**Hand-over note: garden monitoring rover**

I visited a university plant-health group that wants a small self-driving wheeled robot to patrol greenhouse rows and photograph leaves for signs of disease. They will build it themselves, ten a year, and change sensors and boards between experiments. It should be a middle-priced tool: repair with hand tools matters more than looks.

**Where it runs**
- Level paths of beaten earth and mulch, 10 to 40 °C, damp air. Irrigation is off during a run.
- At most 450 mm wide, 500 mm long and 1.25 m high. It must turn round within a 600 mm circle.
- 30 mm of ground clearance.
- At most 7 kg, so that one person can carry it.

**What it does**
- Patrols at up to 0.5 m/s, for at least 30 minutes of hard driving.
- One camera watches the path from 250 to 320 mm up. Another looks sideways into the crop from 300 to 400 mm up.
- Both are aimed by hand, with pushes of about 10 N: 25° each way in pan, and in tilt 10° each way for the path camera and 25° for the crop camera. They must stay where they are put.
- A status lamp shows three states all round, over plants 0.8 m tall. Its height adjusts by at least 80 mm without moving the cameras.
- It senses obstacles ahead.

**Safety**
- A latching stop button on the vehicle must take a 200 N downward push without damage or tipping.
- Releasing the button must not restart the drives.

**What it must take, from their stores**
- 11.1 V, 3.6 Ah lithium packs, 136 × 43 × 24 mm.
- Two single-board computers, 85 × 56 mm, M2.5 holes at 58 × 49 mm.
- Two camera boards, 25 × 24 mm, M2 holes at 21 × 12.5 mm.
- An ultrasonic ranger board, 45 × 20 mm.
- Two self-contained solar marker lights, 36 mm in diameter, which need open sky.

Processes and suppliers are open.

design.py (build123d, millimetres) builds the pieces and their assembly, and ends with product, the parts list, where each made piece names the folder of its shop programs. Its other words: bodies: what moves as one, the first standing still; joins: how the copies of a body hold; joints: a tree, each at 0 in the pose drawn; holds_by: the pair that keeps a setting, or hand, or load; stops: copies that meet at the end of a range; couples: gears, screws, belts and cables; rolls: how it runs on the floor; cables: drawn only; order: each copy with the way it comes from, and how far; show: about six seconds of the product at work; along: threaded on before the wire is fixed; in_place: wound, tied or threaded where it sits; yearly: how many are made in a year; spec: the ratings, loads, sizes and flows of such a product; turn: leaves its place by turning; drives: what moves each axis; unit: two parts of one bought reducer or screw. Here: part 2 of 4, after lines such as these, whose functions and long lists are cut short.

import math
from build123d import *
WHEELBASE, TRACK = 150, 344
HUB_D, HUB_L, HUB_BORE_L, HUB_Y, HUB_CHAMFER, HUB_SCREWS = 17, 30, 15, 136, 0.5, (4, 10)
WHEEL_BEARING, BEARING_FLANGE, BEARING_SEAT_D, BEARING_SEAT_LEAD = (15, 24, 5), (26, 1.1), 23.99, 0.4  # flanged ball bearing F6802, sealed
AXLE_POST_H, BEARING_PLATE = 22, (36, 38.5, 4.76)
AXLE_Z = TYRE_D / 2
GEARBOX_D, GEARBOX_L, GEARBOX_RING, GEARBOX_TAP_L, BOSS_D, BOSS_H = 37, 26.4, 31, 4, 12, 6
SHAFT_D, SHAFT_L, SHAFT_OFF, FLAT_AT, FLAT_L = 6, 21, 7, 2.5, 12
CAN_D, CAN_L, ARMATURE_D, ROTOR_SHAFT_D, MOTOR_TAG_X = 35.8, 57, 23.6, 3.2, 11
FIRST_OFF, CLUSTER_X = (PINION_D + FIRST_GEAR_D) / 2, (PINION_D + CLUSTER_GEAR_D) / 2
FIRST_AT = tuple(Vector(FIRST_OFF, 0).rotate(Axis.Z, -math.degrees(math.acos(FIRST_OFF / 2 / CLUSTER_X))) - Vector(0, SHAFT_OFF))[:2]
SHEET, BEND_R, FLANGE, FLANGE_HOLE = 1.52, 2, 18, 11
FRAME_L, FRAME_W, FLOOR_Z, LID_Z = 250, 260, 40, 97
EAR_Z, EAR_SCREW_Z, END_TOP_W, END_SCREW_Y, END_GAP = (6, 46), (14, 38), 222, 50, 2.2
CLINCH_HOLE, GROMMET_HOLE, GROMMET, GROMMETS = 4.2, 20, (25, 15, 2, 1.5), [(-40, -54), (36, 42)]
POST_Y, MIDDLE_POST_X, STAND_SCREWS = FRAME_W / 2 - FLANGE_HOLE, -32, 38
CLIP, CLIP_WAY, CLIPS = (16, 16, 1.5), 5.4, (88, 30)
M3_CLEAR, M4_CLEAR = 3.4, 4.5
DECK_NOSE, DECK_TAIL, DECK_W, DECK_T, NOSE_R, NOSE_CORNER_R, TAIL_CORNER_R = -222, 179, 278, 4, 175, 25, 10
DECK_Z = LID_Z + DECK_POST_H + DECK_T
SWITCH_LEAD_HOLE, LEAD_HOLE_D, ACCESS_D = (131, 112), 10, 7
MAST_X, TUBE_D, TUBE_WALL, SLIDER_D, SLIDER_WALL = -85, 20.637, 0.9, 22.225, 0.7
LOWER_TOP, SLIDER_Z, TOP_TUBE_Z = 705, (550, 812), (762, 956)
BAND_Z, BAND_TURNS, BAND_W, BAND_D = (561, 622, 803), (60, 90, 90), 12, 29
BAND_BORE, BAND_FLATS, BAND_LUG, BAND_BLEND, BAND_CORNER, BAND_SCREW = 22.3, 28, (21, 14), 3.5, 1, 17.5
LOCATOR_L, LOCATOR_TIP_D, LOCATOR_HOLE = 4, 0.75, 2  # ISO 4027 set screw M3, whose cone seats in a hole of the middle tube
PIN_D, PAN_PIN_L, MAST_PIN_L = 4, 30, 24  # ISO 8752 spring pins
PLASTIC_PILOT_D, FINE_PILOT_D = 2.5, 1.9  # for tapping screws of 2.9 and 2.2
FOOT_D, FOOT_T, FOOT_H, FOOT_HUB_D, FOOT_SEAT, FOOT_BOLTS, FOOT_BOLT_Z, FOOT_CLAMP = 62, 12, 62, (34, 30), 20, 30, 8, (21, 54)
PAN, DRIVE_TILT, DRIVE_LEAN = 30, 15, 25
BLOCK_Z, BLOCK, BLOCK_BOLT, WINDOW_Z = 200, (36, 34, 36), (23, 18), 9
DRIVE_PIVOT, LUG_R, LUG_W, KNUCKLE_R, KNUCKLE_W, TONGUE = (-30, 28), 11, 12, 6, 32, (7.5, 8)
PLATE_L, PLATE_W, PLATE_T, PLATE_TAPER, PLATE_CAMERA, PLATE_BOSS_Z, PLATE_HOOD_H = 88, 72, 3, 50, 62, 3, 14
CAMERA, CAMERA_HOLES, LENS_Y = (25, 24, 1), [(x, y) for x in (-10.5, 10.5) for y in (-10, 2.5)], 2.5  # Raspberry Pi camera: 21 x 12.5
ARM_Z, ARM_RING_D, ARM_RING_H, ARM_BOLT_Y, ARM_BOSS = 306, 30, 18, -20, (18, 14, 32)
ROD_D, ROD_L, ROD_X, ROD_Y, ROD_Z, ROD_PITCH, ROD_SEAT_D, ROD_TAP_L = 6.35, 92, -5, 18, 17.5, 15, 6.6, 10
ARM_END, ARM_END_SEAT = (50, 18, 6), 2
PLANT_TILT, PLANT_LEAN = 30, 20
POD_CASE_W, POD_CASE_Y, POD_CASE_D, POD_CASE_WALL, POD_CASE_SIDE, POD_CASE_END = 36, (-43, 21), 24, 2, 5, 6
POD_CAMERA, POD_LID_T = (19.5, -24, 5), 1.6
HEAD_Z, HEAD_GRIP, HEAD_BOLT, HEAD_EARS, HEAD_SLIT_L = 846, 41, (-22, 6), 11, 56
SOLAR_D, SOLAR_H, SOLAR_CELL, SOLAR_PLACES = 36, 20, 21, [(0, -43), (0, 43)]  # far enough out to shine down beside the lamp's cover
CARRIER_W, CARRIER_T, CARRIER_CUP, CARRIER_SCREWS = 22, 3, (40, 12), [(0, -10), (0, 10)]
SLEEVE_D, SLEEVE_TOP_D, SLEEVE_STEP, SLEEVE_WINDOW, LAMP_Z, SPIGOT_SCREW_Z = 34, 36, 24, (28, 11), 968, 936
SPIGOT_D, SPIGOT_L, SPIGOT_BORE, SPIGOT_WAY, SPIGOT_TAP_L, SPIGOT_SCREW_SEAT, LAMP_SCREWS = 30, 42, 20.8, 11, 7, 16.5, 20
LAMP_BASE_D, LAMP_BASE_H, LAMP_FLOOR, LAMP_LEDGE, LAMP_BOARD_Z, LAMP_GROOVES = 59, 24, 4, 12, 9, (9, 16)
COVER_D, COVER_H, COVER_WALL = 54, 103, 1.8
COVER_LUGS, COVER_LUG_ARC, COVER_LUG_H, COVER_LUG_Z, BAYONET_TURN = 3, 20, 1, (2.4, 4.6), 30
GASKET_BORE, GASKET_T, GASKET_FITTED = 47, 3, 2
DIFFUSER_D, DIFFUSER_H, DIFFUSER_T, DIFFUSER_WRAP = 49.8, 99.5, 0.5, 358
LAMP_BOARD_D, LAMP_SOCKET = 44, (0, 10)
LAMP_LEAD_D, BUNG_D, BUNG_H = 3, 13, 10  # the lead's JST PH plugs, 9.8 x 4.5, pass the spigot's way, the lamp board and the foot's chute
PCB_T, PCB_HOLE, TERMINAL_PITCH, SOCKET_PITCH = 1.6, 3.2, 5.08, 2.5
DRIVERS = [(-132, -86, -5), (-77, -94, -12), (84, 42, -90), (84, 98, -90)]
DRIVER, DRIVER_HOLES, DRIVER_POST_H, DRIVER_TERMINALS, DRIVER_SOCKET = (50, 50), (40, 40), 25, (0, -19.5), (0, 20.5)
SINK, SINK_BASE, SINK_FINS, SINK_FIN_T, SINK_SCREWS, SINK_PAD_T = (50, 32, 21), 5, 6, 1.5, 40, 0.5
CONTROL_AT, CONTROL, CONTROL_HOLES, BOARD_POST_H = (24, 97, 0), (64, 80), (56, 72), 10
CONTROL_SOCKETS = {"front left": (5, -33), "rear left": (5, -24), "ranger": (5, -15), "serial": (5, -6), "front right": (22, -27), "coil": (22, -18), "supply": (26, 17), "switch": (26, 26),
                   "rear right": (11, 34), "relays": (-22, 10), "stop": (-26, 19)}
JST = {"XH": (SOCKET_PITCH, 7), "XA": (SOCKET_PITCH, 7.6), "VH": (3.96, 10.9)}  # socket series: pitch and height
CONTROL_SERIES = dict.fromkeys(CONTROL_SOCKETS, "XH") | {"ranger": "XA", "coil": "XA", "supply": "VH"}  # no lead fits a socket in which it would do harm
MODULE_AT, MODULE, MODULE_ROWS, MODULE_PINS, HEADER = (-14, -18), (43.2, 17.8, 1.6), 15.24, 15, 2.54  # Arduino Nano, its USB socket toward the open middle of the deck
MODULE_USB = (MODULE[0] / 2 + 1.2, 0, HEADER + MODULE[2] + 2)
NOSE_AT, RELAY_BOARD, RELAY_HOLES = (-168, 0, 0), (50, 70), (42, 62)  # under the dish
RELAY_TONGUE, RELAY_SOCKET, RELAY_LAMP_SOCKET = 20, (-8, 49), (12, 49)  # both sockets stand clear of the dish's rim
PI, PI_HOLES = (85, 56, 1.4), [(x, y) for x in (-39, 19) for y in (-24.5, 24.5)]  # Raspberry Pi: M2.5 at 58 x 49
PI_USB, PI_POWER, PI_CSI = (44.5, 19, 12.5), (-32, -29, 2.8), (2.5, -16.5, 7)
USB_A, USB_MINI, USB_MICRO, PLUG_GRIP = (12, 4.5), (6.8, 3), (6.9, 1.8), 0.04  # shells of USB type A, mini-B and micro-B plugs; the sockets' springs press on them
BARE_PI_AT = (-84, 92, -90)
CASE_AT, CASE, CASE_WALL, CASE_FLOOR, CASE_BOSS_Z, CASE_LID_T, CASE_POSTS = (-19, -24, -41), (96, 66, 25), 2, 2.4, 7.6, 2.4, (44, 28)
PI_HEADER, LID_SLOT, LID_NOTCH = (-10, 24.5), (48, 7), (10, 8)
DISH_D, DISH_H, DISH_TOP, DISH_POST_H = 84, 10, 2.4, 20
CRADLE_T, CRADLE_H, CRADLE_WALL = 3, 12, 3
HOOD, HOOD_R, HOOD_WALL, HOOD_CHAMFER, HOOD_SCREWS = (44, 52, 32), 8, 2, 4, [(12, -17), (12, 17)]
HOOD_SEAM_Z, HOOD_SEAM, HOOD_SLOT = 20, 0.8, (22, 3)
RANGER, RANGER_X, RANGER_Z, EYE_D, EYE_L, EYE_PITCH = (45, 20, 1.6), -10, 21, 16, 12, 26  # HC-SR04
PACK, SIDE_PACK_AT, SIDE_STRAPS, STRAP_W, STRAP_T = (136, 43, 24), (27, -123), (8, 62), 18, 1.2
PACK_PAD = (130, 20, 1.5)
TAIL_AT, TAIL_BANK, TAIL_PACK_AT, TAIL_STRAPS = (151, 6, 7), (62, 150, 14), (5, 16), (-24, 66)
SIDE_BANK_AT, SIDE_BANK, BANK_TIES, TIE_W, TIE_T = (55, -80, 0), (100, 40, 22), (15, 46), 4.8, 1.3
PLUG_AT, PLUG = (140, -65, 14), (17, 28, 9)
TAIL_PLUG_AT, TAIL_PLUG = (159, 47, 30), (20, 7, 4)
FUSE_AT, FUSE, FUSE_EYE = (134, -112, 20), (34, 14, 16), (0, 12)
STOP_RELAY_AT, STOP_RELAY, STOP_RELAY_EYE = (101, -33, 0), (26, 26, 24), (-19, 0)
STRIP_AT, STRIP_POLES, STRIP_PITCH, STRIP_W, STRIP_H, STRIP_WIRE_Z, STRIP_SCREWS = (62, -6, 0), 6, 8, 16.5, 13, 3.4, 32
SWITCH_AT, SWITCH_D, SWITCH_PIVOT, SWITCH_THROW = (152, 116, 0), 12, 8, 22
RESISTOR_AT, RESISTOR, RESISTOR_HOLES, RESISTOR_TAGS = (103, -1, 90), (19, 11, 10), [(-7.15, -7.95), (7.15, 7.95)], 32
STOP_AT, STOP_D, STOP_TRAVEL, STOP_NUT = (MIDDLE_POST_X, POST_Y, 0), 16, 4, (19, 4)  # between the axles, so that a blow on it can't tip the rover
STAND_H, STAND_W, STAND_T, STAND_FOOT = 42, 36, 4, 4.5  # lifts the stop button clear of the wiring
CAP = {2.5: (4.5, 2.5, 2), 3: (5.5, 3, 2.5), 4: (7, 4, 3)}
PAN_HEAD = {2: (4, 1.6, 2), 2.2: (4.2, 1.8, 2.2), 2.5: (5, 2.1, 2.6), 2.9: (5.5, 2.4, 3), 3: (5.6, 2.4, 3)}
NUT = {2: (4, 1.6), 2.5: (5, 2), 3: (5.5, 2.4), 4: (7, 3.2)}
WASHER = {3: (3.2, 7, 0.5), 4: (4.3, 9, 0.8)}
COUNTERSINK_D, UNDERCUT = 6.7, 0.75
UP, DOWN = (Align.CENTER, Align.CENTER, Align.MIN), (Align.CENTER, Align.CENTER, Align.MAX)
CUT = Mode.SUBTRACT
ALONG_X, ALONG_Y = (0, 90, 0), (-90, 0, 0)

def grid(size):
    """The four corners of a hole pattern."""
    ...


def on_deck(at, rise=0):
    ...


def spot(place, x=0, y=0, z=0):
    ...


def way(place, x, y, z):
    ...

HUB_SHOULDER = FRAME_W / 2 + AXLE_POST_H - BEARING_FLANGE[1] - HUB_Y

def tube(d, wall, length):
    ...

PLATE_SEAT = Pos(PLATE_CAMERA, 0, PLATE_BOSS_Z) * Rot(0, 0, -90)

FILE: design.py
def make_solar_carrier():
    """Lies on the lamp's cover at z = 0. The lights stand in its two cups and shine down through them, beside the cover."""
    cup_d, cup_h = CARRIER_CUP
    with BuildPart() as carrier:
        Box(CARRIER_W, 2 * SOLAR_PLACES[1][1], CARRIER_T, align=UP)
        with Locations(*SOLAR_PLACES):
            Cylinder(cup_d / 2, cup_h, align=UP)
            Cylinder(SOLAR_D / 2 - 3, cup_h, align=UP, mode=CUT)
        with Locations(*[(x, y, CARRIER_T) for x, y in SOLAR_PLACES]):
            Cylinder(SOLAR_D / 2 + 0.15, cup_h, align=UP, mode=CUT)
        with Locations(*CARRIER_SCREWS):
            Cylinder(M3_CLEAR / 2, CARRIER_T, align=UP, mode=CUT)
    return carrier.part


def make_solar_light():
    """Its top lies on z = 0."""
    with BuildPart() as light:
        Cylinder(SOLAR_D / 2, SOLAR_H, align=DOWN)
        fillet(light.edges().group_by(Axis.Z)[-1], 0.8)
        Cylinder(SOLAR_D / 2 - 2.5, 2, align=DOWN, mode=CUT)
        with Locations((0, 0, -SOLAR_H)):
            Cylinder(2.5, 4, align=DOWN)  # its LED
    return light.part


def make_solar_cell():
    with BuildPart() as cell:
        with Locations((0, 0, -2)):
            Cylinder(SOLAR_D / 2 - 2.5, 1.2, align=UP)
            Box(SOLAR_CELL, SOLAR_CELL, 1.8, align=UP)
    return cell.part


def make_lamp_spigot():
    """Its top lies on z = 0."""
    with BuildPart() as spigot:
        Cylinder(SPIGOT_D / 2, SPIGOT_L, align=DOWN)
        chamfer(spigot.edges().filter_by(GeomType.CIRCLE), 0.5)
        with Locations(Location((0, 0, -SPIGOT_L), (180, 0, 0))):
            CounterSinkHole(SPIGOT_BORE / 2, SPIGOT_BORE / 2 + 0.5, SPIGOT_L - LAMP_Z + TOP_TUBE_Z[1], 90)
        Hole(SPIGOT_WAY / 2)
        with GridLocations(LAMP_SCREWS, 0, 2, 1):
            Cylinder(1.5, SPIGOT_TAP_L + 1, align=DOWN, mode=CUT)  # M3
            Cylinder(1.25, SPIGOT_TAP_L + 2.5, align=DOWN, mode=CUT)
        with Locations((0, 0, SPIGOT_SCREW_Z - LAMP_Z)):
            Cylinder(2, SPIGOT_D, rotation=ALONG_X, align=UP, mode=CUT)  # M4
    return spigot.part


def bayonet(proud, low, high, arc):
    """A lug on the cover's wall, or the room for one, from +x round through arc; its top slopes at 45 degrees."""
    r = COVER_D / 2
    with BuildPart() as lug:
        with BuildSketch(Plane.XZ):
            Polygon((r - 1, low), (r + proud, low), (r + proud, high - proud), (r - 1, high + 1), align=None)
        revolve(axis=Axis.Z, revolution_arc=arc)
    return lug.part


def make_lamp_base():
    r, socket, well = LAMP_BASE_D / 2, COVER_D / 2 + 0.2, LAMP_BOARD_D / 2 + 1
    low, high = (LAMP_LEDGE + GASKET_FITTED + z for z in COVER_LUG_Z)
    track, entry = bayonet(COVER_LUG_H + 0.25, low - 0.6, high, BAYONET_TURN + 2), bayonet(COVER_LUG_H + 0.25, low - 0.6, 2 * LAMP_BASE_H, COVER_LUG_ARC + 4)
    with BuildPart() as base:
        with BuildSketch(Plane.XZ):
            Polygon((BUNG_D / 2, 0), (r - 4, 0), (r - 1, 3), (r - 1, LAMP_GROOVES[0]), (r, LAMP_GROOVES[0] + 2), (r, LAMP_BASE_H), (socket + 0.6, LAMP_BASE_H), (socket, LAMP_BASE_H - 1.4),
                    (socket, LAMP_LEDGE), (well, LAMP_LEDGE), (well, LAMP_FLOOR), (BUNG_D / 2 + 2, LAMP_FLOOR), (BUNG_D / 2 + 2, LAMP_BOARD_Z), (BUNG_D / 2 + 0.5, LAMP_BOARD_Z),
                    (BUNG_D / 2, LAMP_BOARD_Z - 0.5), align=None)
            with Locations((r - 1, LAMP_GROOVES[0] - 1), (r, LAMP_GROOVES[1] - 2)):
                RegularPolygon(0.9, 4, mode=CUT)
        revolve(axis=Axis.Z)
        for room, turn in ((track, -1), (entry, BAYONET_TURN - 2)):
            with PolarLocations(0, COVER_LUGS, turn):
                add(room, mode=CUT)
        with GridLocations(LAMP_SCREWS, 0, 2, 1):
            Cylinder(3, LAMP_BOARD_Z, align=UP)
            Cylinder(M3_CLEAR / 2, LAMP_BOARD_Z, align=UP, mode=CUT)
    return base.part


def make_lamp_bung():
    """Slit rubber insert, drawn as sold. It is closed round the lamp's lead; squeezed between spigot and lamp board, it grips the lead and seals the way."""
    with BuildPart() as bung:
        add(tube(BUNG_D, (BUNG_D - LAMP_LEAD_D) / 2, BUNG_H))
        Box(0.1, BUNG_D, BUNG_H, align=(Align.CENTER, Align.MIN, Align.MIN), mode=CUT)
    return bung.part


def make_lamp_gasket():
    """Closed-cell foam, drawn as cut: it seals the cover's mouth and springs its bayonet."""
    return tube(COVER_D, (COVER_D - GASKET_BORE) / 2, GASKET_T)


def make_lamp_cover():
    """Its mouth lies on z = 0."""
    r, lug = COVER_D / 2, bayonet(COVER_LUG_H, *COVER_LUG_Z, COVER_LUG_ARC)
    with BuildPart() as cover:
        with BuildSketch(Plane.XZ):
            Polygon((r - COVER_WALL, 0), (r - 0.3, 0), (r, 1), (r, COVER_H - 1.5), (r - 1.5, COVER_H), (0, COVER_H), (0, COVER_H - COVER_WALL),
                    (r - COVER_WALL - 0.8, COVER_H - COVER_WALL), (r - COVER_WALL, COVER_H - COVER_WALL - 0.8), align=None)
        revolve(axis=Axis.Z)
        with PolarLocations(0, COVER_LUGS):
            add(lug)
        with Locations(*[(x, y, COVER_H) for x, y in CARRIER_SCREWS]):  # blind bosses for the solar carrier's screws keep the cover tight
            Cylinder(3.5, 9, align=DOWN)
            Cylinder(PLASTIC_PILOT_D / 2, 7.5, align=DOWN, mode=CUT)
    return cover.part


def make_diffuser():
    with BuildPart() as film:
        with BuildSketch(Plane.XZ):
            with Locations((DIFFUSER_D / 2, 0)):
                Rectangle(DIFFUSER_T, DIFFUSER_H, align=(Align.MAX, Align.MIN))
        revolve(axis=Axis.Z, revolution_arc=DIFFUSER_WRAP)
    return film.part


# ---- Circuit boards, bare

def bare_board(size, holes, tongue=0):
    """A tongue lengthens it toward +y."""
    with BuildPart() as board:
        with BuildSketch():
            with Locations((0, tongue / 2)):
                RectangleRounded(size[0], size[1] + tongue, 2)
            with Locations(*holes):
                Circle(PCB_HOLE / 2, mode=CUT)
        extrude(amount=PCB_T)
    return board.part


SINK_HOLES = [(-SINK_SCREWS / 2, 0), (SINK_SCREWS / 2, 0)]


def make_driver_board():
    return bare_board(DRIVER, grid(DRIVER_HOLES) + SINK_HOLES)


def make_control_board():
    return bare_board(CONTROL, grid(CONTROL_HOLES))


def make_relay_board():
    return bare_board(RELAY_BOARD, grid(RELAY_HOLES), RELAY_TONGUE)


def make_lamp_board():
    with BuildPart() as board:
        with BuildSketch():
            Circle(LAMP_BOARD_D / 2)
            Circle(SPIGOT_WAY / 2, mode=CUT)
            with GridLocations(LAMP_SCREWS, 0, 2, 1):
                Circle(PCB_HOLE / 2, mode=CUT)
        extrude(amount=PCB_T)
    return board.part


def make_heat_sink():
    """Its base lies on z = 0, the fins hang down."""
    length, width, height = SINK
    with BuildPart() as sink:
        with BuildSketch(Plane.YZ):
            Rectangle(width, SINK_BASE, align=(Align.CENTER, Align.MAX))
            with GridLocations((width - SINK_FIN_T) / (SINK_FINS - 1), 0, SINK_FINS, 1):
                Rectangle(SINK_FIN_T, height, align=(Align.CENTER, Align.MAX))
        extrude(amount=length / 2, both=True)
        with Locations(*SINK_HOLES):
            Cylinder(1.5, SINK_BASE, align=DOWN, mode=CUT)  # M3
    return sink.part


def make_thermal_pad():
    with BuildPart() as pad:
        with BuildSketch():
            Rectangle(*SINK[:2])
            with Locations(*SINK_HOLES):
                Circle(M3_CLEAR / 2, mode=CUT)
        extrude(amount=SINK_PAD_T)
    return pad.part


# ---- Computers

def make_controller_module():
    """It stands on its two pin headers at z = 0; its USB socket opens to +x."""
    with BuildPart() as module:
        with GridLocations(0, MODULE_ROWS, 1, 2):
            Box(MODULE_PINS * HEADER, HEADER, HEADER, align=UP)
        with Locations((0, 0, HEADER)):
            Box(*MODULE, align=UP)
        with Locations((-2, 0, HEADER + MODULE[2])):
            Box(7, 7, 1, rotation=(0, 0, 45), align=UP)  # microcontroller
        with Locations(MODULE_USB):
            Box(9.2, 7.7, 4, align=(Align.MAX, Align.CENTER, Align.CENTER))
            Box(14, USB_MINI[0], USB_MINI[1] - PLUG_GRIP, mode=CUT)
    return module.part


def make_computer_board():
    with BuildPart() as board:
        with BuildSketch():
            RectangleRounded(*PI[:2], 3)
            with Locations(*PI_HOLES):
                Circle(1.375, mode=CUT)
        extrude(amount=PI[2])
    return board.part


def make_computer_ports():
    with BuildPart() as ports:
        for y, size in ((-17.5, (21, 16, 13.5)), (1, (17, 14, 15)), (PI_USB[1], (17, 14, 15))):  # Ethernet, USB, USB
            with Locations((PI_USB[0], y, PI[2])):
                Box(*size, align=(Align.MAX, Align.CENTER, Align.MIN))
        with Locations(*[(PI_USB[0], y, z) for y in (1, PI_USB[1]) for z in (PI_USB[2] - 7.5, PI_USB[2])]):
            Box(20, USB_A[0], USB_A[1] - PLUG_GRIP, mode=CUT)
        with Locations((PI_USB[0], -17.5, 8)):
            Box(24, 12, 8, mode=CUT)
        for x, size in ((PI_POWER[0], (8, 6, 2.8)), (-10.5, (15, 11, 6))):  # supply, HDMI
            with Locations((x, PI_POWER[1], PI[2])):
                Box(*size, align=(Align.CENTER, Align.MIN, Align.MIN))
        with Locations(PI_POWER):
            Box(USB_MICRO[0], 10, USB_MICRO[1] - PLUG_GRIP, mode=CUT)
        with Locations((-15, 3, PI[2])):
            Box(14, 14, 1.5, align=UP)  # processor
    return ports.part


def make_computer_headers():
    with BuildPart() as headers:
        with Locations((*PI_HEADER, PI[2])):
            Box(51, 5, 2.5, align=UP)
            with GridLocations(2.54, 2.54, 20, 2):
                Box(0.64, 0.64, 8.5, align=UP)
        with Locations((*PI_CSI[:2], PI[2]), (-38.5, 0, PI[2])):  # camera and display
            Box(4, 22, PI_CSI[2] - PI[2], align=UP)
        with Locations((15, 7, PI[2])):
            Box(9, 9, 1, align=UP)
    return headers.part


def make_computer_case():
    length, width, height = CASE
    with BuildPart() as case:
        with BuildSketch():
            RectangleRounded(length, width, 5)
        extrude(amount=height)
        with BuildSketch(Plane.XY.offset(CASE_FLOOR)):
            RectangleRounded(length - 2 * CASE_WALL, width - 2 * CASE_WALL, 3)
        extrude(amount=height, mode=CUT)
        with Locations(*[(x, y, CASE_BOSS_Z) for x, y in PI_HOLES]):
            Cylinder(3.8, CASE_BOSS_Z, align=DOWN)
            Cylinder(1.75, 6, align=DOWN, mode=CUT)  # heat-set insert M2.5
        with Locations(*grid(CASE_POSTS)):
            Cylinder(M3_CLEAR / 2, CASE_FLOOR, align=UP, mode=CUT)
        with BuildSketch():  # vents
            with GridLocations(6, 0, 5, 1):
                SlotOverall(40, 3, rotation=90)
        extrude(amount=CASE_FLOOR, mode=CUT)
        with Locations((length / 2, 0.5, CASE_BOSS_Z + 1)):
            Box(10, PI[1], height, align=UP, mode=CUT)
        with Locations((PI_POWER[0], -width / 2, CASE_BOSS_Z + PI_POWER[2])):
            Box(12, 2 * CASE_WALL, 8, mode=CUT)
        with Locations((-length / 2, 0)):
            Box(16, 14, height, align=UP, mode=CUT)  # for the memory card
    return case.part


def make_computer_lid():
    """It lies on the case at z = 0; its four pillars hold the computer down."""
    length, width, height = CASE
    with BuildPart() as lid:
        with BuildSketch():
            RectangleRounded(length, width, 5)
        extrude(amount=CASE_LID_T)
        chamfer(lid.edges().group_by(Axis.Z)[-1], 1.2)
        with Locations(*[(-8, s * (width / 2 - CASE_WALL - 1.2)) for s in (-1, 1)]):
            Box(44, 2, 3, align=DOWN)  # locating lips
        with Locations(*PI_HOLES):
            Cylinder(2.9, height - CASE_BOSS_Z - PI[2], align=DOWN)
            Cylinder(1.45, 2 * height, mode=CUT)
        with Locations(PI_CSI[:2]):
            Box(6, 20, 2 * CASE_LID_T, mode=CUT)  # for the ribbon
        with BuildSketch():  # slot over the pin header, and a notch over the ports
            with Locations(PI_HEADER):
                RectangleRounded(*LID_SLOT, 1.5)
            with Locations((length / 2, 0)):
                RectangleRounded(2 * LID_NOTCH[0], LID_NOTCH[1], 1.5)
        extrude(amount=CASE_LID_T, mode=CUT)
    return lid.part


def make_plug(shell, grip):
    """A moulded USB plug: its shell points to -x from the socket's mouth."""
    with BuildPart() as plug:
        Box(*grip, align=(Align.MIN, Align.CENTER, Align.CENTER))
        fillet(plug.edges().filter_by(Axis.X), 2)
        Box(*shell, align=(Align.MAX, Align.CENTER, Align.CENTER))
    return plug.part


# ---- Ranger at the nose

def make_nose_dish():
    with BuildPart() as dish:
        Cylinder(DISH_D / 2, DISH_H, align=UP)
        chamfer(dish.edges().group_by(Axis.Z)[-1], 1)
        Cylinder(DISH_D / 2 - 2, DISH_H - DISH_TOP, align=UP, mode=CUT)
        with Locations(*grid(RELAY_HOLES)):
            Cylinder(4, DISH_H - 1, align=UP)
            Cylinder(M3_CLEAR / 2, DISH_H, align=UP, mode=CUT)
        with Locations(*HOOD_SCREWS):
            Cylinder(3.5, DISH_H, align=UP, mode=CUT)  # room for the heads of the hood's screws
    return dish.part


def make_ranger_cradle():
    inner = (HOOD[0] + 0.5, HOOD[1] + 0.5)
    with BuildPart() as cradle:
        with BuildSketch():
            RectangleRounded(inner[0] + 2 * CRADLE_WALL, inner[1] + 2 * CRADLE_WALL, HOOD_R + CRADLE_WALL)
        extrude(amount=CRADLE_H)
        with BuildSketch():
            for x, y in grid(RELAY_HOLES)[:2]:
                SlotCenterPoint((0, 0), (x, y), 9)
        extrude(amount=CRADLE_T)
        with BuildSketch(Plane.XY.offset(CRADLE_T)):
            RectangleRounded(*inner, HOOD_R + 0.2)
        extrude(amount=CRADLE_H, mode=CUT)
        with Locations(*[(RANGER_X + RANGER[2] / 2, s * 15, CRADLE_T) for s in (-1, 1)]):  # two forks take the ranger's board
            Box(7, 8, RANGER_Z - RANGER[1] / 2 - CRADLE_T + 1.8, align=UP)
        with Locations((RANGER_X + RANGER[2] / 2, 0, RANGER_Z)):
            Box(RANGER[2] + 0.3, RANGER[0], RANGER[1], mode=CUT)
        with Locations(*grid(RELAY_HOLES), *HOOD_SCREWS):
            Cylinder(M3_CLEAR / 2, CRADLE_T, align=UP, mode=CUT)
    return cradle.part


def make_ranger_hood():
    length, width, height = HOOD
    eye_z = RANGER_Z - CRADLE_T
    with BuildPart() as hood:
        with BuildSketch():
            RectangleRounded(length, width, HOOD_R)
        extrude(amount=height)
        chamfer(hood.edges().group_by(Axis.Z)[-1], HOOD_CHAMFER / 2)
        with BuildSketch():
            RectangleRounded(length - 2 * HOOD_WALL, width - 2 * HOOD_WALL, HOOD_R - HOOD_WALL)
        extrude(amount=height - HOOD_CHAMFER + 1, mode=CUT)
        with BuildSketch(Plane.XY.offset(HOOD_SEAM_Z)):  # seam under the cap
            RectangleRounded(length, width, HOOD_R)
            RectangleRounded(length - HOOD_SEAM, width - HOOD_SEAM, HOOD_R - HOOD_SEAM / 2, mode=CUT)
        extrude(amount=HOOD_SEAM, mode=CUT)
        with BuildSketch(Plane.XZ.offset(width / 2)):  # recess in the left side
            with Locations((0, HOOD_SEAM_Z - 2 * HOOD_SLOT[1])):
                SlotOverall(*HOOD_SLOT)
        extrude(amount=-HOOD_SEAM / 2, mode=CUT)
        with Locations(*HOOD_SCREWS):
            Cylinder(3.5, height - 1, align=UP)
            Cylinder(PLASTIC_PILOT_D / 2, 9, align=UP, mode=CUT)
        with BuildSketch(Plane.YZ):  # arches over the two transducers
            with GridLocations(EYE_PITCH, 0, 2, 1):
                SlotCenterToCenter(2 * eye_z, EYE_D + 0.3, rotation=90)
        extrude(amount=-length, mode=CUT)
        with BuildSketch(Plane.YZ):  # for the ranger's lead
            SlotCenterToCenter(2 * CRADLE_H + 4, 9, rotation=90)
        extrude(amount=length, mode=CUT)
    return hood.part


def make_ranger_board():
    with BuildPart() as board:
        Box(RANGER[2], RANGER[0], RANGER[1], align=(Align.MIN, Align.CENTER, Align.CENTER))
        with Locations((RANGER[2], 0, CRADLE_H + 3 - RANGER_Z)):
            Box(7, 12, 5.5, align=(Align.MIN, Align.CENTER, Align.CENTER))  # four-way socket
    return board.part


def make_ranger_eye():
    with BuildPart() as eye:
        Cylinder(EYE_D / 2, EYE_L, align=UP)
        with Locations((0, 0, EYE_L)):
            Cylinder(EYE_D / 2 - 1.5, 1, align=DOWN, mode=CUT)
    return eye.part


# ---- Supply, bought

def make_battery_pack():
    with BuildPart() as pack:
        Box(*PACK)
        fillet(pack.edges(), 3)
    return pack.part


def make_battery_pad():
    """Stuck under the drive pack: it keeps it from slipping, and off the deck's screws."""
    with BuildPart() as pad:
        with BuildSketch():
            RectangleRounded(*PACK_PAD[:2], 3)
        extrude(amount=PACK_PAD[2])
    return pad.part


def make_power_pack(size):
    """Its USB socket and, beside it, its charging socket open to -x."""
    with BuildPart() as pack:
        Box(*size, align=UP)
        fillet(pack.edges(), 3)
        with Locations((-size[0] / 2, 0, size[2] / 2)):
            Box(20, USB_A[0], USB_A[1] - PLUG_GRIP, mode=CUT)
        with Locations((-size[0] / 2, -14, size[2] / 2)):
            Box(10, *USB_MICRO[::-1], mode=CUT)
    return pack.part


def make_strap(corners, width, thick):
    """A closed band round the corners (x, z) of what it holds and of the deck below."""
    with BuildSketch(Plane.XZ) as inside:
        Polygon(*corners, align=None)
    with BuildPart() as strap:
        with BuildSketch(Plane.XZ):
            Polygon(*corners, align=None)
            offset(amount=thick)
        extrude(amount=width / 2, both=True)
        extrude(inside.sketch, width, both=True, mode=CUT)
    return strap.part


def round_box(width, height):
    return [(-width / 2, -DECK_T), (width / 2, -DECK_T), (width / 2, height), (-width / 2, height)]


def make_side_strap():
    return make_strap(round_box(PACK[2], PACK[1] + PACK_PAD[2]), STRAP_W, STRAP_T)


def make_tail_strap():
    a, b, c, d = round_box(TAIL_BANK[0], TAIL_BANK[2])
    return make_strap([a, b, c, *[(TAIL_PACK_AT[0] + s * PACK[1] / 2, TAIL_BANK[2] + PACK[2]) for s in (1, -1)], d], STRAP_W, STRAP_T)


def make_cable_tie():
    with BuildPart() as tie:
        add(make_strap(round_box(*SIDE_BANK[1:]), TIE_W, TIE_T))
        with Locations((SIDE_BANK[1] / 4, 0, SIDE_BANK[2])):
            Box(6, 7.5, 5, align=UP)  # head
    return tie.part


def make_battery_plug():
    with BuildPart() as plug:
        with BuildSketch(Plane.XZ):
            with Locations((0, PLUG[2] / 2)):
                SlotOverall(PLUG[0], PLUG[2])
        extrude(amount=PLUG[1] / 2, both=True)
        with Locations((0, 0, PLUG[2])):
            Box(PLUG[0], 0.6, 1.6, mode=CUT)  # where its halves part
    return plug.part


def make_tail_plug():
    with BuildPart() as plug:
        Box(*TAIL_PLUG, align=UP)
        fillet(plug.edges().filter_by(Axis.X), 0.6)
        with Locations((0, 0, TAIL_PLUG[2])):
            Box(0.6, TAIL_PLUG[1], 1, mode=CUT)  # where its halves part
    return plug.part


def make_cable_clip():
    """Leads pass along x, under its sprung hook."""
    with BuildPart() as clip:
        Box(*CLIP, align=UP)
        with BuildSketch(Plane.YZ):
            with Locations((0, CLIP[2] + CLIP_WAY / 2)):
                RectangleRounded(CLIP_WAY + 2.4, CLIP_WAY + 2.4, 2)
                RectangleRounded(CLIP_WAY, CLIP_WAY, 1, mode=CUT)
                Rectangle(CLIP_WAY, 1.8, align=(Align.MIN, Align.MAX), mode=CUT)
        extrude(amount=4, both=True)
    return clip.part


def block_with_eye(size, eye):
    """A moulded body with a fixing eye on the deck."""
    with BuildPart() as block:
        Box(*size, align=UP)
        fillet(block.edges().filter_by(Axis.Z) + block.edges().group_by(Axis.Z)[-1], 2.5)
        with BuildSketch():
            with Locations((eye[0] / 2, eye[1] / 2)):
                SlotCenterToCenter(math.hypot(*eye), 9, rotation=math.degrees(math.atan2(eye[1], eye[0])))
            with Locations(eye):
                Circle(M3_CLEAR / 2, mode=CUT)
        extrude(amount=2)
    return block.part


def make_fuse_holder():
    return block_with_eye(FUSE, FUSE_EYE)


STOP_RELAY_TABS = {"30": (-8, 0), "87a": (0, 0), "87": (8, 0), "86": (0, 8), "85": (0, -8)}  # ISO 7588 mini relay, changeover


def make_stop_relay():
    with BuildPart() as relay:
        add(block_with_eye(STOP_RELAY, STOP_RELAY_EYE))
        with Locations(*[Location((x, y, STOP_RELAY[2]), (0, 0, 0 if y else 90)) for x, y in STOP_RELAY_TABS.values()]):
            Box(6.3, 0.8, 8, align=UP)
    return relay.part


def make_brake_resistor():
    """Wire-wound, in an aluminium case with two feet; a tag stands out of each end."""
    with BuildPart() as resistor:
        Box(*RESISTOR, align=UP)
        fillet(resistor.edges().filter_by(Axis.X).group_by(Axis.Z)[-1], 3)
        with BuildSketch():
            with Locations(*RESISTOR_HOLES):
                Rectangle(RESISTOR[0] - 2 * RESISTOR_HOLES[1][0], 5)
                Circle(1.2, mode=CUT)
        extrude(amount=2)
        with Locations((0, 0, RESISTOR[2] / 2)):
            Cylinder(1, RESISTOR_TAGS + 2, rotation=ALONG_X)
    return resistor.part


def make_terminal_strip():
    with BuildPart() as strip:
        Box(STRIP_POLES * STRIP_PITCH - 3, 5.1, 2.5, align=UP)
        with GridLocations(STRIP_PITCH, 0, STRIP_POLES, 1):
            Box(STRIP_PITCH - 1, STRIP_W, 2 * STRIP_WIRE_Z, align=UP)
            with GridLocations(0, 9, 1, 2):
                Cylinder(3, STRIP_H, align=UP)
                with Locations((0, 0, STRIP_H)):
                    Cylinder(2, 3, align=DOWN, mode=CUT)  # clamp screw, sunk
            with Locations((0, 0, STRIP_WIRE_Z)):
                Cylinder(1.7, STRIP_W, rotation=ALONG_Y, mode=CUT)
        with GridLocations(STRIP_SCREWS, 0, 2, 1):
            Cylinder(1.35, STRIP_H, align=UP, mode=CUT)
            with Locations((0, 0, 2 * STRIP_WIRE_Z)):
                Cylinder(2.7, STRIP_H, align=UP, mode=CUT)
    return strip.part


SWITCH_TABS = [(x, 0, -28) for x in (-9.5, 0)]


def make_main_switch():
    """Its case seats under the deck at z = 0."""
    with BuildPart() as switch:
        Box(29, 15, 20, align=DOWN)
        Cylinder(SWITCH_D / 2, 12, align=UP)
        with Locations((0, 0, SWITCH_PIVOT - 4.8)):
            Cylinder(4.4, 12, align=UP, mode=CUT)
        with Locations(*SWITCH_TABS):
            Box(0.8, 6.3, 8, align=UP)
    return switch.part


def make_switch_lever():
    with BuildPart() as lever:
        Sphere(4.35)
        Cone(1.7, 2.3, 18, align=UP)
        with Locations((0, 0, 18)):
            Sphere(2.35)
    return lever.part


STOP_TABS = [(0, y, -34) for y in (-5, 5)]


def make_stop_stand():
    """An arch on two feet; its legs keep the button's nut from turning."""
    inside = STOP_NUT[0] + 0.4
    with BuildPart() as stand:
        with BuildSketch(Plane.XZ):
            with Locations((0, STAND_H)):
                RectangleRounded(inside + 2 * STAND_T, 2 * STAND_H, 3, align=(Align.CENTER, Align.MAX))
            Rectangle(STAND_SCREWS, STAND_H, align=(Align.CENTER, Align.MIN), mode=Mode.INTERSECT)
            Rectangle(STAND_SCREWS + 2 * STAND_FOOT, STAND_T, align=(Align.CENTER, Align.MIN))
            Rectangle(inside, STAND_H - STAND_T, align=(Align.CENTER, Align.MIN), mode=CUT)
        extrude(amount=STAND_W / 2, both=True)
        with Locations((0, 0, STAND_H)):
            CounterSinkHole(STOP_D / 2 + 0.25, STOP_D / 2 + 0.65, counter_sink_angle=90)
        with GridLocations(STAND_SCREWS, 0, 2, 1):
            Cylinder(M3_CLEAR / 2, STAND_T, align=UP, mode=CUT)
    return stand.part


def make_stop_body():
    """Its collar seats on the stand at z = 0."""
    with BuildPart() as body:
        Cylinder(10, 5, align=UP)
        fillet(body.edges().group_by(Axis.Z)[-1], 1.2)
        Cylinder(STOP_D / 2, 11, align=DOWN)
        Cylinder(STOP_D / 2 - 0.8, 28, align=DOWN)
        with Locations((0, 0, 5)):
            Cylinder(6.7, STOP_TRAVEL + 3, align=DOWN, mode=CUT)
        with Locations(*STOP_TABS):
            Box(2.8, 0.5, 6, align=UP)
    return body.part


def make_stop_head():
    with BuildPart() as head:
        with Locations((0, 0, 13)):
            Cylinder(15, 14, align=UP)
        fillet(head.edges().group_by(Axis.Z)[-1], 7)
        with Locations((0, 0, 2 * STOP_TRAVEL - 6)):
            Cylinder(6.6, 12, align=UP)
    return head.part


def make_grommet():
    """The panel's upper face lies on z = 0."""
    outside, bore, flange, groove = GROMMET
    with BuildPart() as grommet:
        with Locations((0, 0, flange / 2), (0, 0, -groove - flange / 2)):
            Cylinder(outside / 2, flange)
        fillet(grommet.edges(), 0.4 * flange)
        Cylinder(GROMMET_HOLE / 2, groove, align=DOWN)
        Hole(bore / 2)
        fillet(grommet.edges().filter_by(GeomType.CIRCLE).filter_by(lambda e: abs(e.radius - bore / 2) < 0.01), 0.2 * flange)
    return grommet.part


# ---- Standard fasteners

def make_socket_screw(heads, d, length):
    across, high, key = heads[d]
    with BuildPart() as screw:
        Cylinder(across / 2, high, align=UP)
        fillet(screw.edges().group_by(Axis.Z)[-1], 0.3 if heads is CAP else 0.8 * high)
        Cylinder(d / 2, length, align=DOWN)
        with BuildSketch(Plane.XY.offset(high)):
            RegularPolygon(key / 2, 6, major_radius=False)
        extrude(amount=-0.55 * high, mode=CUT)
    return screw.part


def make_pan_screw(d, length, pointed=False):
    across, high, cross = PAN_HEAD[d]
    with BuildPart() as screw:
        Cylinder(across / 2, high, align=UP)
        fillet(screw.edges().group_by(Axis.Z)[-1], 0.5 * high)
        Cylinder(d / 2, length, align=DOWN)
        if pointed:
            chamfer(screw.edges().group_by(Axis.Z)[0], 0.35 * d)
        with Locations(Pos(0, 0, high), Pos(0, 0, high) * Rot(0, 0, 90)):
            Box(cross, 0.2 * d, high, mode=CUT)
    return screw.part


def make_countersunk_screw(length):
    with BuildPart() as screw:
        Cone(1.5, COUNTERSINK_D / 2, COUNTERSINK_D / 2 - 1.5, align=DOWN)
        Cylinder(1.5, length, align=DOWN)
        with BuildSketch():
            RegularPolygon(1, 6, major_radius=False)
        extrude(amount=-1.3, mode=CUT)
    return screw.part


def make_set_screw(d, length, tip_d):
    with BuildPart() as screw:
        Cylinder(d / 2, length, align=DOWN)
        chamfer(screw.edges().group_by(Axis.Z)[0], (d - tip_d) / 2)
        with BuildSketch():
            RegularPolygon(d / 4, 6, major_radius=False)
        extrude(amount=-1.5, mode=CUT)
    return screw.part


def make_nut(d, across, high, collar=0):
    """A lock nut has a collar above its hexagon."""
    with BuildPart() as nut:
        with BuildSketch():
            RegularPolygon(across / 2, 6, major_radius=False)
        extrude(amount=high)
        if collar:
            Cylinder(across / 2 - 0.2, high + collar, align=UP)
        Hole(d / 2)
    return nut.part


def make_washer(d):
    bore, outside, thick = WASHER[d]
    return tube(outside, (outside - bore) / 2, thick)


def make_standoff(d, length, depth, stud=0):
    """Tapped from both ends, or from the top with a stud below."""
    across = NUT[d][0]
    with BuildPart() as standoff:
        Cylinder(0.59 * across, length, align=UP)
        chamfer(standoff.edges().filter_by(GeomType.CIRCLE), 0.08 * across)
        with BuildSketch():
            RegularPolygon(across / 2, 6, major_radius=False, rotation=30)
        extrude(amount=length, mode=Mode.INTERSECT)
        with Locations((0, 0, length - depth), *[(0, 0, 0)] * (not stud)):
            Cylinder(d / 2, depth, align=UP, mode=CUT)
        if stud:
            Cylinder(d / 2 - 0.325, UNDERCUT, align=DOWN)
            with Locations((0, 0, -UNDERCUT)):
                Cylinder(d / 2, stud - UNDERCUT, align=DOWN)
            chamfer(standoff.edges().group_by(Axis.Z)[0], 0.3)
    return standoff.part

def make_spring_pin(length):
    """Drawn as fitted, closed from 4.5 to its hole."""
    with BuildPart() as pin:
        Cylinder(PIN_D / 2, length, align=DOWN)
        chamfer(pin.edges().filter_by(GeomType.CIRCLE), 0.75, 0.4)
        Hole(PIN_D / 2 - 0.8)
        Box(0.48, PIN_D, length, align=(Align.CENTER, Align.MAX, Align.MAX), mode=CUT)
    return pin.part


def make_clinch_nut():
    with BuildPart() as nut:
        Cylinder(3.15, 1.5, align=UP)
        Cylinder(CLINCH_HOLE / 2, 0.9, align=DOWN)
        Hole(1.5)
    return nut.part


def make_insert():
    with BuildPart() as insert:
        Cylinder(1.75, 4, align=DOWN)
        Hole(1.25)
    return insert.part


# ---- Where things stand

def on_mast(z, turn=0):
    return Pos(MAST_X, 0, z) * Rot(0, 0, turn)


FLIP, TO_X, TO_Y, TO_BACK_X, TO_BACK_Y = Rot(180, 0, 0), Rot(*ALONG_X), Rot(*ALONG_Y), Rot(0, -90, 0), Rot(90, 0, 0)
WHEELS = ["front left", "rear left", "front right", "rear right"]
AXLES = [Pos(a * WHEELBASE / 2, 0, AXLE_Z) * Rot(0, 0, 90 - 90 * s) * TO_Y for s in (-1, 1) for a in (-1, 1)]
MOTORS = [axle * Pos(0, 0, FRAME_W / 2 - SHEET) for axle in AXLES]
CANS = [motor * Pos(0, -SHAFT_OFF, -GEARBOX_L) for motor in MOTORS]
CLUSTERS = [motor * Pos(CLUSTER_X, -SHAFT_OFF) for motor in MOTORS]
FIRST_GEARS = [motor * Pos(*FIRST_AT) for motor in MOTORS]
HUBS = [axle * Pos(0, 0, HUB_Y) for axle in AXLES]
BEARINGS = [hub * Pos(0, 0, HUB_SHOULDER) for hub in HUBS]
BEARING_PLATES = [bearing * Pos(0, 0, BEARING_FLANGE[1] + BEARING_PLATE[2]) for bearing in BEARINGS]  # their outer faces
TYRES = [axle * Pos(0, 0, TRACK / 2) for axle in AXLES]
ENDS = [Rot(0, 0, turn) * Pos(-FRAME_L / 2, 0, FLOOR_Z) for turn in (0, 180)]
EARS = [end * Pos(FLANGE_HOLE, 0, z) * out for end in ENDS for out in (TO_Y, TO_BACK_Y) for z in EAR_SCREW_Z]

BANDS = [on_mast(z, turn) for z, turn in zip(BAND_Z, BAND_TURNS)]
LOCATORS = [band * TO_BACK_X * Pos(0, 0, SLIDER_D / 2 - (LOCATOR_HOLE - LOCATOR_TIP_D) / 2 + LOCATOR_L) for band in BANDS]
BAND_BOLTS = [band * Pos(BAND_SCREW, -BAND_LUG[1] / 2) * TO_BACK_Y for band in BANDS]
CLAMP_BOLTS = [on_mast(z) * Pos(0, y, 0) * TO_X for y, z in ((FOOT_CLAMP[0], DECK_Z + FOOT_CLAMP[1]), (BLOCK_BOLT[0], BLOCK_Z + BLOCK_BOLT[1]), (ARM_BOLT_Y, ARM_Z + ARM_RING_H / 2))]
KNUCKLE = on_mast(BLOCK_Z) * Pos(DRIVE_PIVOT[0], 0, DRIVE_PIVOT[1])
PLATE = KNUCKLE * Rot(0, -90 - DRIVE_LEAN, 0)
ARM_TIP = on_mast(ARM_Z) * Pos(ROD_X + ROD_L + ARM_END[2] - ARM_END_SEAT, ROD_Y, ROD_Z)
POD_CASE = ARM_TIP * Rot(-90 - PLANT_LEAN, 0, 0)
CAMERAS = [PLATE * PLATE_SEAT, POD_CASE * Pos(*POD_CAMERA)]
HEAD_CLAMP = on_mast(HEAD_Z) * Pos(HEAD_BOLT[0], 0, HEAD_BOLT[1]) * TO_BACK_Y
CARRIER = on_mast(LAMP_Z + LAMP_LEDGE + GASKET_FITTED + COVER_H)
LAMP_BOARD = on_mast(LAMP_Z + LAMP_BOARD_Z)

DRIVER_BOARDS = [on_deck(at, DRIVER_POST_H) for at in DRIVERS]
CONTROL_BOARD, RELAYS = on_deck(CONTROL_AT, BOARD_POST_H), on_deck(NOSE_AT, BOARD_POST_H)
CONTROLLER = CONTROL_BOARD * Pos(*MODULE_AT, PCB_T) * Rot(0, 0, -90)
DISH = RELAYS * Pos(0, 0, PCB_T + DISH_POST_H)
CRADLE = DISH * Pos(0, 0, DISH_H)
RANGER_SEAT = CRADLE * Pos(RANGER_X, 0, RANGER_Z)
CASE_SEAT = on_deck(CASE_AT, DRIVER_POST_H)
COMPUTERS = [CASE_SEAT * Pos(0, 0, CASE_BOSS_Z), on_deck(BARE_PI_AT, BOARD_POST_H)]
SIDE_PACK = Pos(*SIDE_PACK_AT, DECK_Z + PACK_PAD[2] + PACK[1] / 2) * TO_BACK_Y
TAIL = on_deck(TAIL_AT)
TAIL_PACK = TAIL * Pos(*TAIL_PACK_AT, TAIL_BANK[2] + PACK[2] / 2) * Rot(0, 0, 90)
SWITCH, STOP, BATTERY_PLUG = on_deck(SWITCH_AT, -DECK_T), on_deck(STOP_AT, STAND_H), on_deck(PLUG_AT, TAIL_BANK[2])
CONTROL_PLUG = on_deck(TAIL_PLUG_AT, TAIL_BANK[2] + PACK[2])
USB_GRIP, MINI_GRIP, MICRO_GRIP = (22, 16, 8), (28, 11, 8), (15, 10, 6)
USB_PLUGS = [COMPUTERS[0] * Pos(*PI_USB), on_deck(SIDE_BANK_AT) * Pos(-SIDE_BANK[0] / 2, 0, SIDE_BANK[2] / 2) * Rot(0, 0, 180),
             TAIL * Pos(0, TAIL_BANK[1] / 2, TAIL_BANK[2] / 2) * Rot(0, 0, 90), COMPUTERS[1] * Pos(*PI_USB)]
MINI_PLUG = CONTROLLER * Pos(*MODULE_USB)
MICRO_PLUGS = [pi * Pos(*PI_POWER) * Rot(0, 0, -90) for pi in COMPUTERS]


def above(points, z):
    return [Pos(x, y, z) for x, y in points]


def under_deck(points):
    return [Pos(x, y, DECK_Z - DECK_T) * FLIP for x, y in points]


def each(places, points, z=0):
    return [place * Pos(x, y, z) for place in places for x, y in points]


# ---- Wiring. A terminal is a point and the way out of it. Where the leads end, and their runs under the deck
# Signal leads end in crimped, keyed JST plugs, which are not drawn

TOP, BELOW, FORE, AFT, LEFT, RIGHT = (0, 0, 1), (0, 0, -1), (-1, 0, 0), (1, 0, 0), (0, -1, 0), (0, 1, 0)
MAIN_D, MOTOR_D, SUPPLY_D, SIGNAL_D, USB_D = 2.8, 2.3, 1.7, 1.3, 3  # 2.5, 1.5, 0.34 and 0.25 mm2 of copper, then the sheathed USB leads
LAMP_CORE_D, LAMP_PLUG = 1.1, (2, 6)  # JST PH: pitch and height
RIBBON_WAYS, RIBBON_PITCH = 15, 1  # the flat ribbon is drawn as its strands
INKS = {"red": "#d9302c", "pink": "#f08a8a", "orange": "#ee8a30", "yellow": "#e6d534", "green": "#2f9a5e", "blue": "#2f6fd0", "white": "#f2f2ee", "grey": "#a9a698", "black": "#161616"}


def terminal(place, at, out=TOP):
    return spot(place, *at), way(place, *out)


def socket(board, at, ways, pitch=SOCKET_PITCH, height=JST["XH"][1]):
    return [terminal(board, (at[0] + (k - (ways - 1) / 2) * pitch, at[1], PCB_T + height)) for k in range(ways)]


def control_socket(name, ways):
    return socket(CONTROL_BOARD, CONTROL_SOCKETS[name], ways, *JST[CONTROL_SERIES[name]])


def screw_poles(board, at, turn=0):
    return [terminal(board * Pos(*at) * Rot(0, 0, turn), ((k - 1.5) * TERMINAL_PITCH, -4.6, PCB_T + 4), LEFT) for k in range(4)]


def strip_pole(n, side):
    """Poles 0 to 2 are plus, 3 to 5 minus."""
    return terminal(on_deck(STRIP_AT), ((n - (STRIP_POLES - 1) / 2) * STRIP_PITCH, side * STRIP_W / 2, STRIP_WIRE_Z), (0, side, 0))


def headings(points):
    return [((b - a).normalized() + (c - b).normalized()).normalized() for a, b, c in zip(points, points[1:], points[2:])]


def lead(d, colour, start, via, end, moves=None, last=1):
    """Runs smoothly from one terminal to another; its last points may ride on a body that moves."""
    points = [Vector(start[0]), *map(Vector, via), Vector(end[0])]
    ways = [Vector(start[1]), *headings(points), -Vector(end[1])]
    bodies = ["frame"] * (len(points) - last) + [moves or "frame"] * last
    return {"d": d, "finish": f"{INKS[colour]} plastic", "through": [[body, tuple(p), tuple(w)] for body, p, w in zip(bodies, points, ways)]}


def loom(d, colours, starts, via, ends, twist=15, **more):
    """Wires side by side, gently twisted; a point's fourth number says how far they stray from the middle."""
    middle = [Vector(starts[0][0]), *(Vector(p[:3]) for p in via), Vector(ends[0][0])]
    across, runs = Vector(starts[0][0]) - Vector(starts[-1][0]), [[] for _ in starts]
    for point, heading in zip(via, headings(middle)):
        across = (across - heading * across.dot(heading)).normalized().rotate(Axis((0, 0, 0), heading), twist)
        stray = point[3] if len(point) > 3 else 0.55 * d / math.sin(math.pi / len(starts))
        for k, run in enumerate(runs):
            run.append(Vector(point[:3]) + across.rotate(Axis((0, 0, 0), heading), k * 360 / len(starts)) * stray)
    return [lead(d, colour, start, run, end, **more) for colour, start, run, end in zip(colours.split(), starts, runs, ends)]


def through(hole, dx, dy, low, high):
    """Straight up through a hole in lid and deck."""
    return [(hole[0] + dx, hole[1] + dy, z) for z in (low, high)]


def clipped(end, side):
    """Through a clip on the frame's floor, toward the middle: it takes the pull off the motor's tags."""
    return [(end * (CLIPS[0] / 2 + x), side * CLIPS[1] / 2, FLOOR_Z + SHEET + CLIP[2] + CLIP_WAY / 2) for x in (8, 0, -8)]


POLES = [screw_poles(board, DRIVER_TERMINALS) for board in DRIVER_BOARDS]  # motor, plus, minus, motor
MOTOR_POLES = [poles[::3] if "left" in wheel else poles[::-3] for wheel, poles in zip(WHEELS, POLES)]  # the right motors face the other way, so their leads are crossed
MOTOR_TWISTS = (15, 15, 25, 30)  # degrees from one point of a run to the next
TAGS = [[terminal(can, (s * MOTOR_TAG_X, 0, -CAN_L - 6), BELOW) for s in (-1, 1)] for can in CANS]
MOTOR_RUNS = [[(-75, -22, 68, 9), (-70, -13, 53, 3), *clipped(-1, -1), (-22, -22, 50), (-24, -42, 61), (-38, -52, 74), *through(GROMMETS[0], -3, 0, 88, 109), (-56, -50, 121), (-100, -48, 122), (-140, -51, 126),
               (-165, -57, 130), (-185, -66, 129), (-189, -86, 126), (-168, -112, 121), (-152, -131, 122), (-137, -130, 134, 5)],
              [(75, -22, 68, 9), (70, -13, 53, 3), *clipped(1, -1), (16, -24, 48), (-14, -50, 58), (-32, -55, 72), *through(GROMMETS[0], 3, 0, 88, 109), (-39, -68, 124),
               (-47, -100, 122), (-52, -122, 116), (-66, -134, 116), (-82, -134, 130, 5)],
              [(-75, 22, 68, 9), (-70, 13, 53, 3), *clipped(-1, 1), (-16, 22, 48), (12, 42, 58), (28, 44, 72), *through(GROMMETS[1], -3, 0, 88, 109), (36, 42, 128), (46, 42, 137, 6)],
              [(75, 22, 68, 9), (70, 13, 53, 3), *clipped(1, 1), (22, 19, 50), (22, 32, 62), (34, 39, 74), *through(GROMMETS[1], 3, 0, 88, 109), (41, 49, 128), (37, 72, 148), (38, 90, 146), (47, 97, 139, 6)]]
SUPPLY_RUNS = [[(52, -28, 112, 9), (22, -42, 114), (-3, -38, 116), (-22, -44, 116), (-30, -62, 114), (-44, -94, 112), (-54, -124, 111), (-80, -132, 110), (-112, -134, 113), (-128, -133, 125), (-134, -124, 136, 2.5)],
               [(60, -34, 113, 9), (22, -43, 119), (-3, -39, 121), (-26, -48, 126), (-35, -70, 130), (-46, -100, 126), (-51, -122, 120), (-66, -135, 121), (-83, -133, 133, 2.5)],
               [(57, 12, 114, 7), (48, 18, 124, 2), (37, 28, 135), (44, 41, 139, 2.5)],
               [(66, 13, 115, 8), (58, 13, 131, 2), (49, 40, 152), (42, 78, 154), (40, 94, 146), (48, 98, 139, 2.5)]]
STRIP_PAIRS = [(0, 3, -1), (1, 4, -1), (1, 3, 1), (2, 4, 1)]
COMMAND_RUNS = [[(25, 62, 142, 3), (-4, 58, 160, 4), (-40, 52, 160, 5), (-76, 42, 150, 4), (-108, 26, 136), (-114, -4, 132), (-116, -36, 146), (-123, -52, 163, 3), (-129, -63, 158, 3)],
                [(26, 71, 150, 3), (12, 56, 164, 5), (0, 38, 146, 3), (-5, 22, 126), (-12, -6, 124), (-30, -32, 125), (-54, -50, 126), (-62, -58, 144, 3), (-66, -64, 163, 4), (-72, -73, 158, 3)],
                [(47, 69, 150, 3), (56, 59, 170, 6), (80, 48, 172, 7), (100, 42, 161, 3)],
                [(37, 130, 147, 3), (54, 120, 163, 6), (80, 106, 169, 7), (101, 99, 160, 3)]]
COMMAND_COLOURS = ["yellow black green red", "orange black white red", "yellow black white pink", "green black blue red"]

FUSE_ENDS = [terminal(on_deck(FUSE_AT), (s * FUSE[0] / 2, 0, FUSE[2] / 2), (s, 0, 0)) for s in (-1, 1)]
PLUG_ENDS = [[terminal(BATTERY_PLUG, (x, s * PLUG[1] / 2, PLUG[2] / 2), (0, s, 0)) for x in (-4, 4)] for s in (-1, 1)]
RELAY_TAB = {name: terminal(on_deck(STOP_RELAY_AT), (*at, STOP_RELAY[2] + 8)) for name, at in STOP_RELAY_TABS.items()}
TAIL_PLUG_ENDS = [[terminal(CONTROL_PLUG, (s * TAIL_PLUG[0] / 2, y * SOCKET_PITCH / 2, TAIL_PLUG[2] / 2), (s, 0, 0)) for y in (-1, 1)] for s in (1, -1)]
RESISTOR_ENDS = [terminal(on_deck(RESISTOR_AT), (s * RESISTOR_TAGS / 2, 0, RESISTOR[2] / 2 + 1)) for s in (-1, 1)]
SIDE_POLES, TAIL_POLES = ([terminal(pack, (PACK[0] / 2, s * y, 0), AFT) for s in (-1, 1)] for pack, y in ((SIDE_PACK, 8), (TAIL_PACK, 3)))
RIBBON = [((-29, -38, 162), (0.66, 0.75, 0)), ((-48, -34, 178), (0.5, 0.8, 0.3)), ((-80, -32, 198), (0.1, 1, -0.1)), ((-98, -32, 252), (-0.15, 1, 0)), ((-64, -27, 301), (0, 0.9, 0.4)),
          ((-4, -16, 310), (0, 0.8, 0.6)), ((38, -16, 308), (0, 0.9, 0.4)), ((50, -16, 290), (0.2, 1, 0)), ((36, -11, 276), (0.6, 0.7, -0.2)), ((25.5, -2, 292), (1, 0.1, 0))]  # middle, and the way across
RIBBON_INSIDE = [(POD_CASE_Y[1], -8), (3, -7.5), (-5.5, -2.5)]  # under the boss of the tilt bolt
BY_PINS = 6.5  # the lamp's lead passes the pins this far off the mast's axis
COIL = [(MAST_X - BY_PINS * math.sin(k * math.pi / 2), BY_PINS * math.cos(k * math.pi / 2), 360 + 8 * k) for k in range(25)]  # set in the lead as sold: slack for the mast's travel

CABLES = [
    # motors, and the supply and commands of their drivers
    *[wire for n in range(4) for wire in (
        *loom(MOTOR_D, "red white", TAGS[n], MOTOR_RUNS[n], MOTOR_POLES[n], MOTOR_TWISTS[n]),
        *loom(MOTOR_D, "red black", [strip_pole(k, STRIP_PAIRS[n][2]) for k in STRIP_PAIRS[n][:2]], SUPPLY_RUNS[n], POLES[n][1:3]),
        *loom(SIGNAL_D, COMMAND_COLOURS[n], control_socket(WHEELS[n], 4), COMMAND_RUNS[n], socket(DRIVER_BOARDS[n], DRIVER_SOCKET, 4)))],
    # drive pack, plug, fuse, stop relay, terminal strip, and back
    lead(MAIN_D, "red", SIDE_POLES[0], [(112, -129, 118), (146, -128, 114), (163, -110, 124), (148, -92, 127)], PLUG_ENDS[0][1]),
    lead(MAIN_D, "black", SIDE_POLES[1], [(114, -119, 136), (138, -100, 130)], PLUG_ENDS[0][0]),
    lead(MAIN_D, "red", PLUG_ENDS[1][1], [(134, -41, 128), (121, -38, 138), (111, -56, 140), (113, -80, 136), (104, -100, 135), (101, -114, 123)], FUSE_ENDS[0]),
    lead(MAIN_D, "red", FUSE_ENDS[1], [(168, -95, 116), (180, -77, 124), (173, -58, 130), (150, -52, 138), (128, -46, 152), (114, -37, 155)], RELAY_TAB["87"]),
    lead(MAIN_D, "red", RELAY_TAB["30"], [(85, -36, 151), (72, -44, 140), (62, -40, 120)], strip_pole(2, -1)),
    lead(MAIN_D, "black", PLUG_ENDS[1][0], [(128, -39, 129), (117, -40, 136), (108, -51, 137), (93, -53, 130), (83, -42, 121), (82, -27, 113.5)], strip_pole(5, -1)),
    # the stop relay's rest contact, brake resistor, minus
    lead(MOTOR_D, "blue", RELAY_TAB["87a"], [(102, -29, 150), (103, -19, 149), (103, -16, 134)], RESISTOR_ENDS[0]),
    lead(MOTOR_D, "black", RESISTOR_ENDS[1], [(100, 14, 123), (91, 13, 124), (84, 12, 115)], strip_pole(5, 1)),
    # tail pack, plug, control board; main switch
    *loom(SUPPLY_D, "black red", TAIL_POLES, [(147, 106, 137, 2), (158, 122, 143), (179, 118, 148), (192, 92, 152), (184, 66, 150)], TAIL_PLUG_ENDS[0]),
    *loom(SUPPLY_D, "red black", TAIL_PLUG_ENDS[1][::-1], [(134, 30, 152), (112, 19, 157), (80, 32, 155), (56, 66, 158), (49, 102, 154)], control_socket("supply", 2)),
    *loom(SIGNAL_D, "red pink", control_socket("switch", 2),
          [(52, 124, 141), (66, 127, 151), (92, 126, 151), (120, 114, 140), *through(SWITCH_LEAD_HOLE, 0, 0, 118, 96), (131, 113, 74), (141, 115, 60, 3)], [terminal(SWITCH, at, BELOW) for at in SWITCH_TABS]),
    # stop button, and the stop relay's coil
    *loom(SIGNAL_D, "orange yellow", control_socket("stop", 2), [(-4, 113, 138), (-13, 100, 138), (-24, 92, 124), (-32, 97, 113), (-32, 107, 109.2, 1.2)], [terminal(STOP, at, BELOW) for at in STOP_TABS]),
    *loom(SIGNAL_D, "yellow green", control_socket("coil", 2), [(44, 76, 146), (38, 52, 164), (48, 18, 162), (76, -10, 160), (96, -30, 158, 6)], [RELAY_TAB["86"], RELAY_TAB["85"]]),
    # relay board, ranger, and the serial line to the navigation computer
    *loom(SIGNAL_D, "red black pink orange white", control_socket("relays", 5),
          [(0, 103, 143, 4), (-24, 88, 150, 5), (-62, 84, 150, 6), (-105, 72, 148, 4), (-146, 62, 150), (-172, 53, 144, 4)], socket(RELAYS, RELAY_SOCKET, 5)),
    *loom(SIGNAL_D, "red white grey black", [terminal(RANGER_SEAT, (RANGER[2] + 7, (k - 1.5) * SOCKET_PITCH, CRADLE_H + 3 - RANGER_Z), AFT) for k in range(4)],
          [(-154, 0, 165), (-138, 1, 165), (-114, 32, 160), (-72, 64, 160, 4), (-18, 80, 160, 5), (22, 83, 150, 3)], control_socket("ranger", 4)),
    *loom(SIGNAL_D, "green yellow yellow", [terminal(COMPUTERS[1], (-29.05 + HEADER * k, 25.77, PI[2] + 8.5)) for k in range(3)],  # pins 6, 8 and 10
          [(-58, 110, 142, 3), (-48, 84, 142, 3), (-28, 58, 156, 4), (-6, 66, 170, 5), (14, 78, 170, 5), (27, 89, 152, 3)], control_socket("serial", 3)),
    # USB: power for each computer, and the plant computer's line to the microcontroller
    lead(USB_D, "grey", terminal(USB_PLUGS[1], (USB_GRIP[0], 0, 0), AFT), [(-32, -82, 128), (-49, -90, 152), (-84, -82, 157), (-120, -76, 156), (-164, -66, 150), (-215, -52, 145), (-241, -22, 148), (-230, 14, 150),
                                                                          (-211, 38, 140), (-198, 70, 123), (-176, 106, 114), (-150, 123, 118)], terminal(MICRO_PLUGS[1], (MICRO_GRIP[0], 0, 0), AFT)),
    lead(USB_D, "black", terminal(USB_PLUGS[2], (USB_GRIP[0], 0, 0), AFT), [(130, 122, 122), (116, 120, 144), (116, 76, 158), (98, 18, 166), (58, -34, 168), (12, -66, 166), (-40, -64, 164), (-72, -62, 160), (-86, -54, 150)],
         terminal(MICRO_PLUGS[0], (MICRO_GRIP[0], 0, 0), AFT)),
    lead(USB_D, "black", terminal(USB_PLUGS[0], (USB_GRIP[0], 0, 0), AFT), [(70, -76, 146), (94, -76, 146), (94, -54, 160), (66, -26, 176), (38, -6, 166), (20, 0, 143), (11, 12, 127)],
         terminal(MINI_PLUG, (MINI_GRIP[0], 0, 0), AFT)),
    # the drive camera's USB lead, and the plant camera's ribbon
    lead(USB_D, "black", terminal(USB_PLUGS[3], (USB_GRIP[0], 0, 0), AFT), [(-63, 13, 140), (-63, 9, 160), (-65, -6, 172), (-76, -27, 171), (-92, -36, 168), (-103, -30, 184), (-106, -24, 216),
                                                                           *[spot(PLATE, *p) for p in ((50, -14, -14), (PLATE_L - 8, 12, -14), (PLATE_L + 9, 16, -7), (PLATE_L + 4, 5, 1.5))]],
         terminal(CAMERAS[0], (0, CAMERA[1] / 2, -1.3), RIGHT), "drive camera", 5),
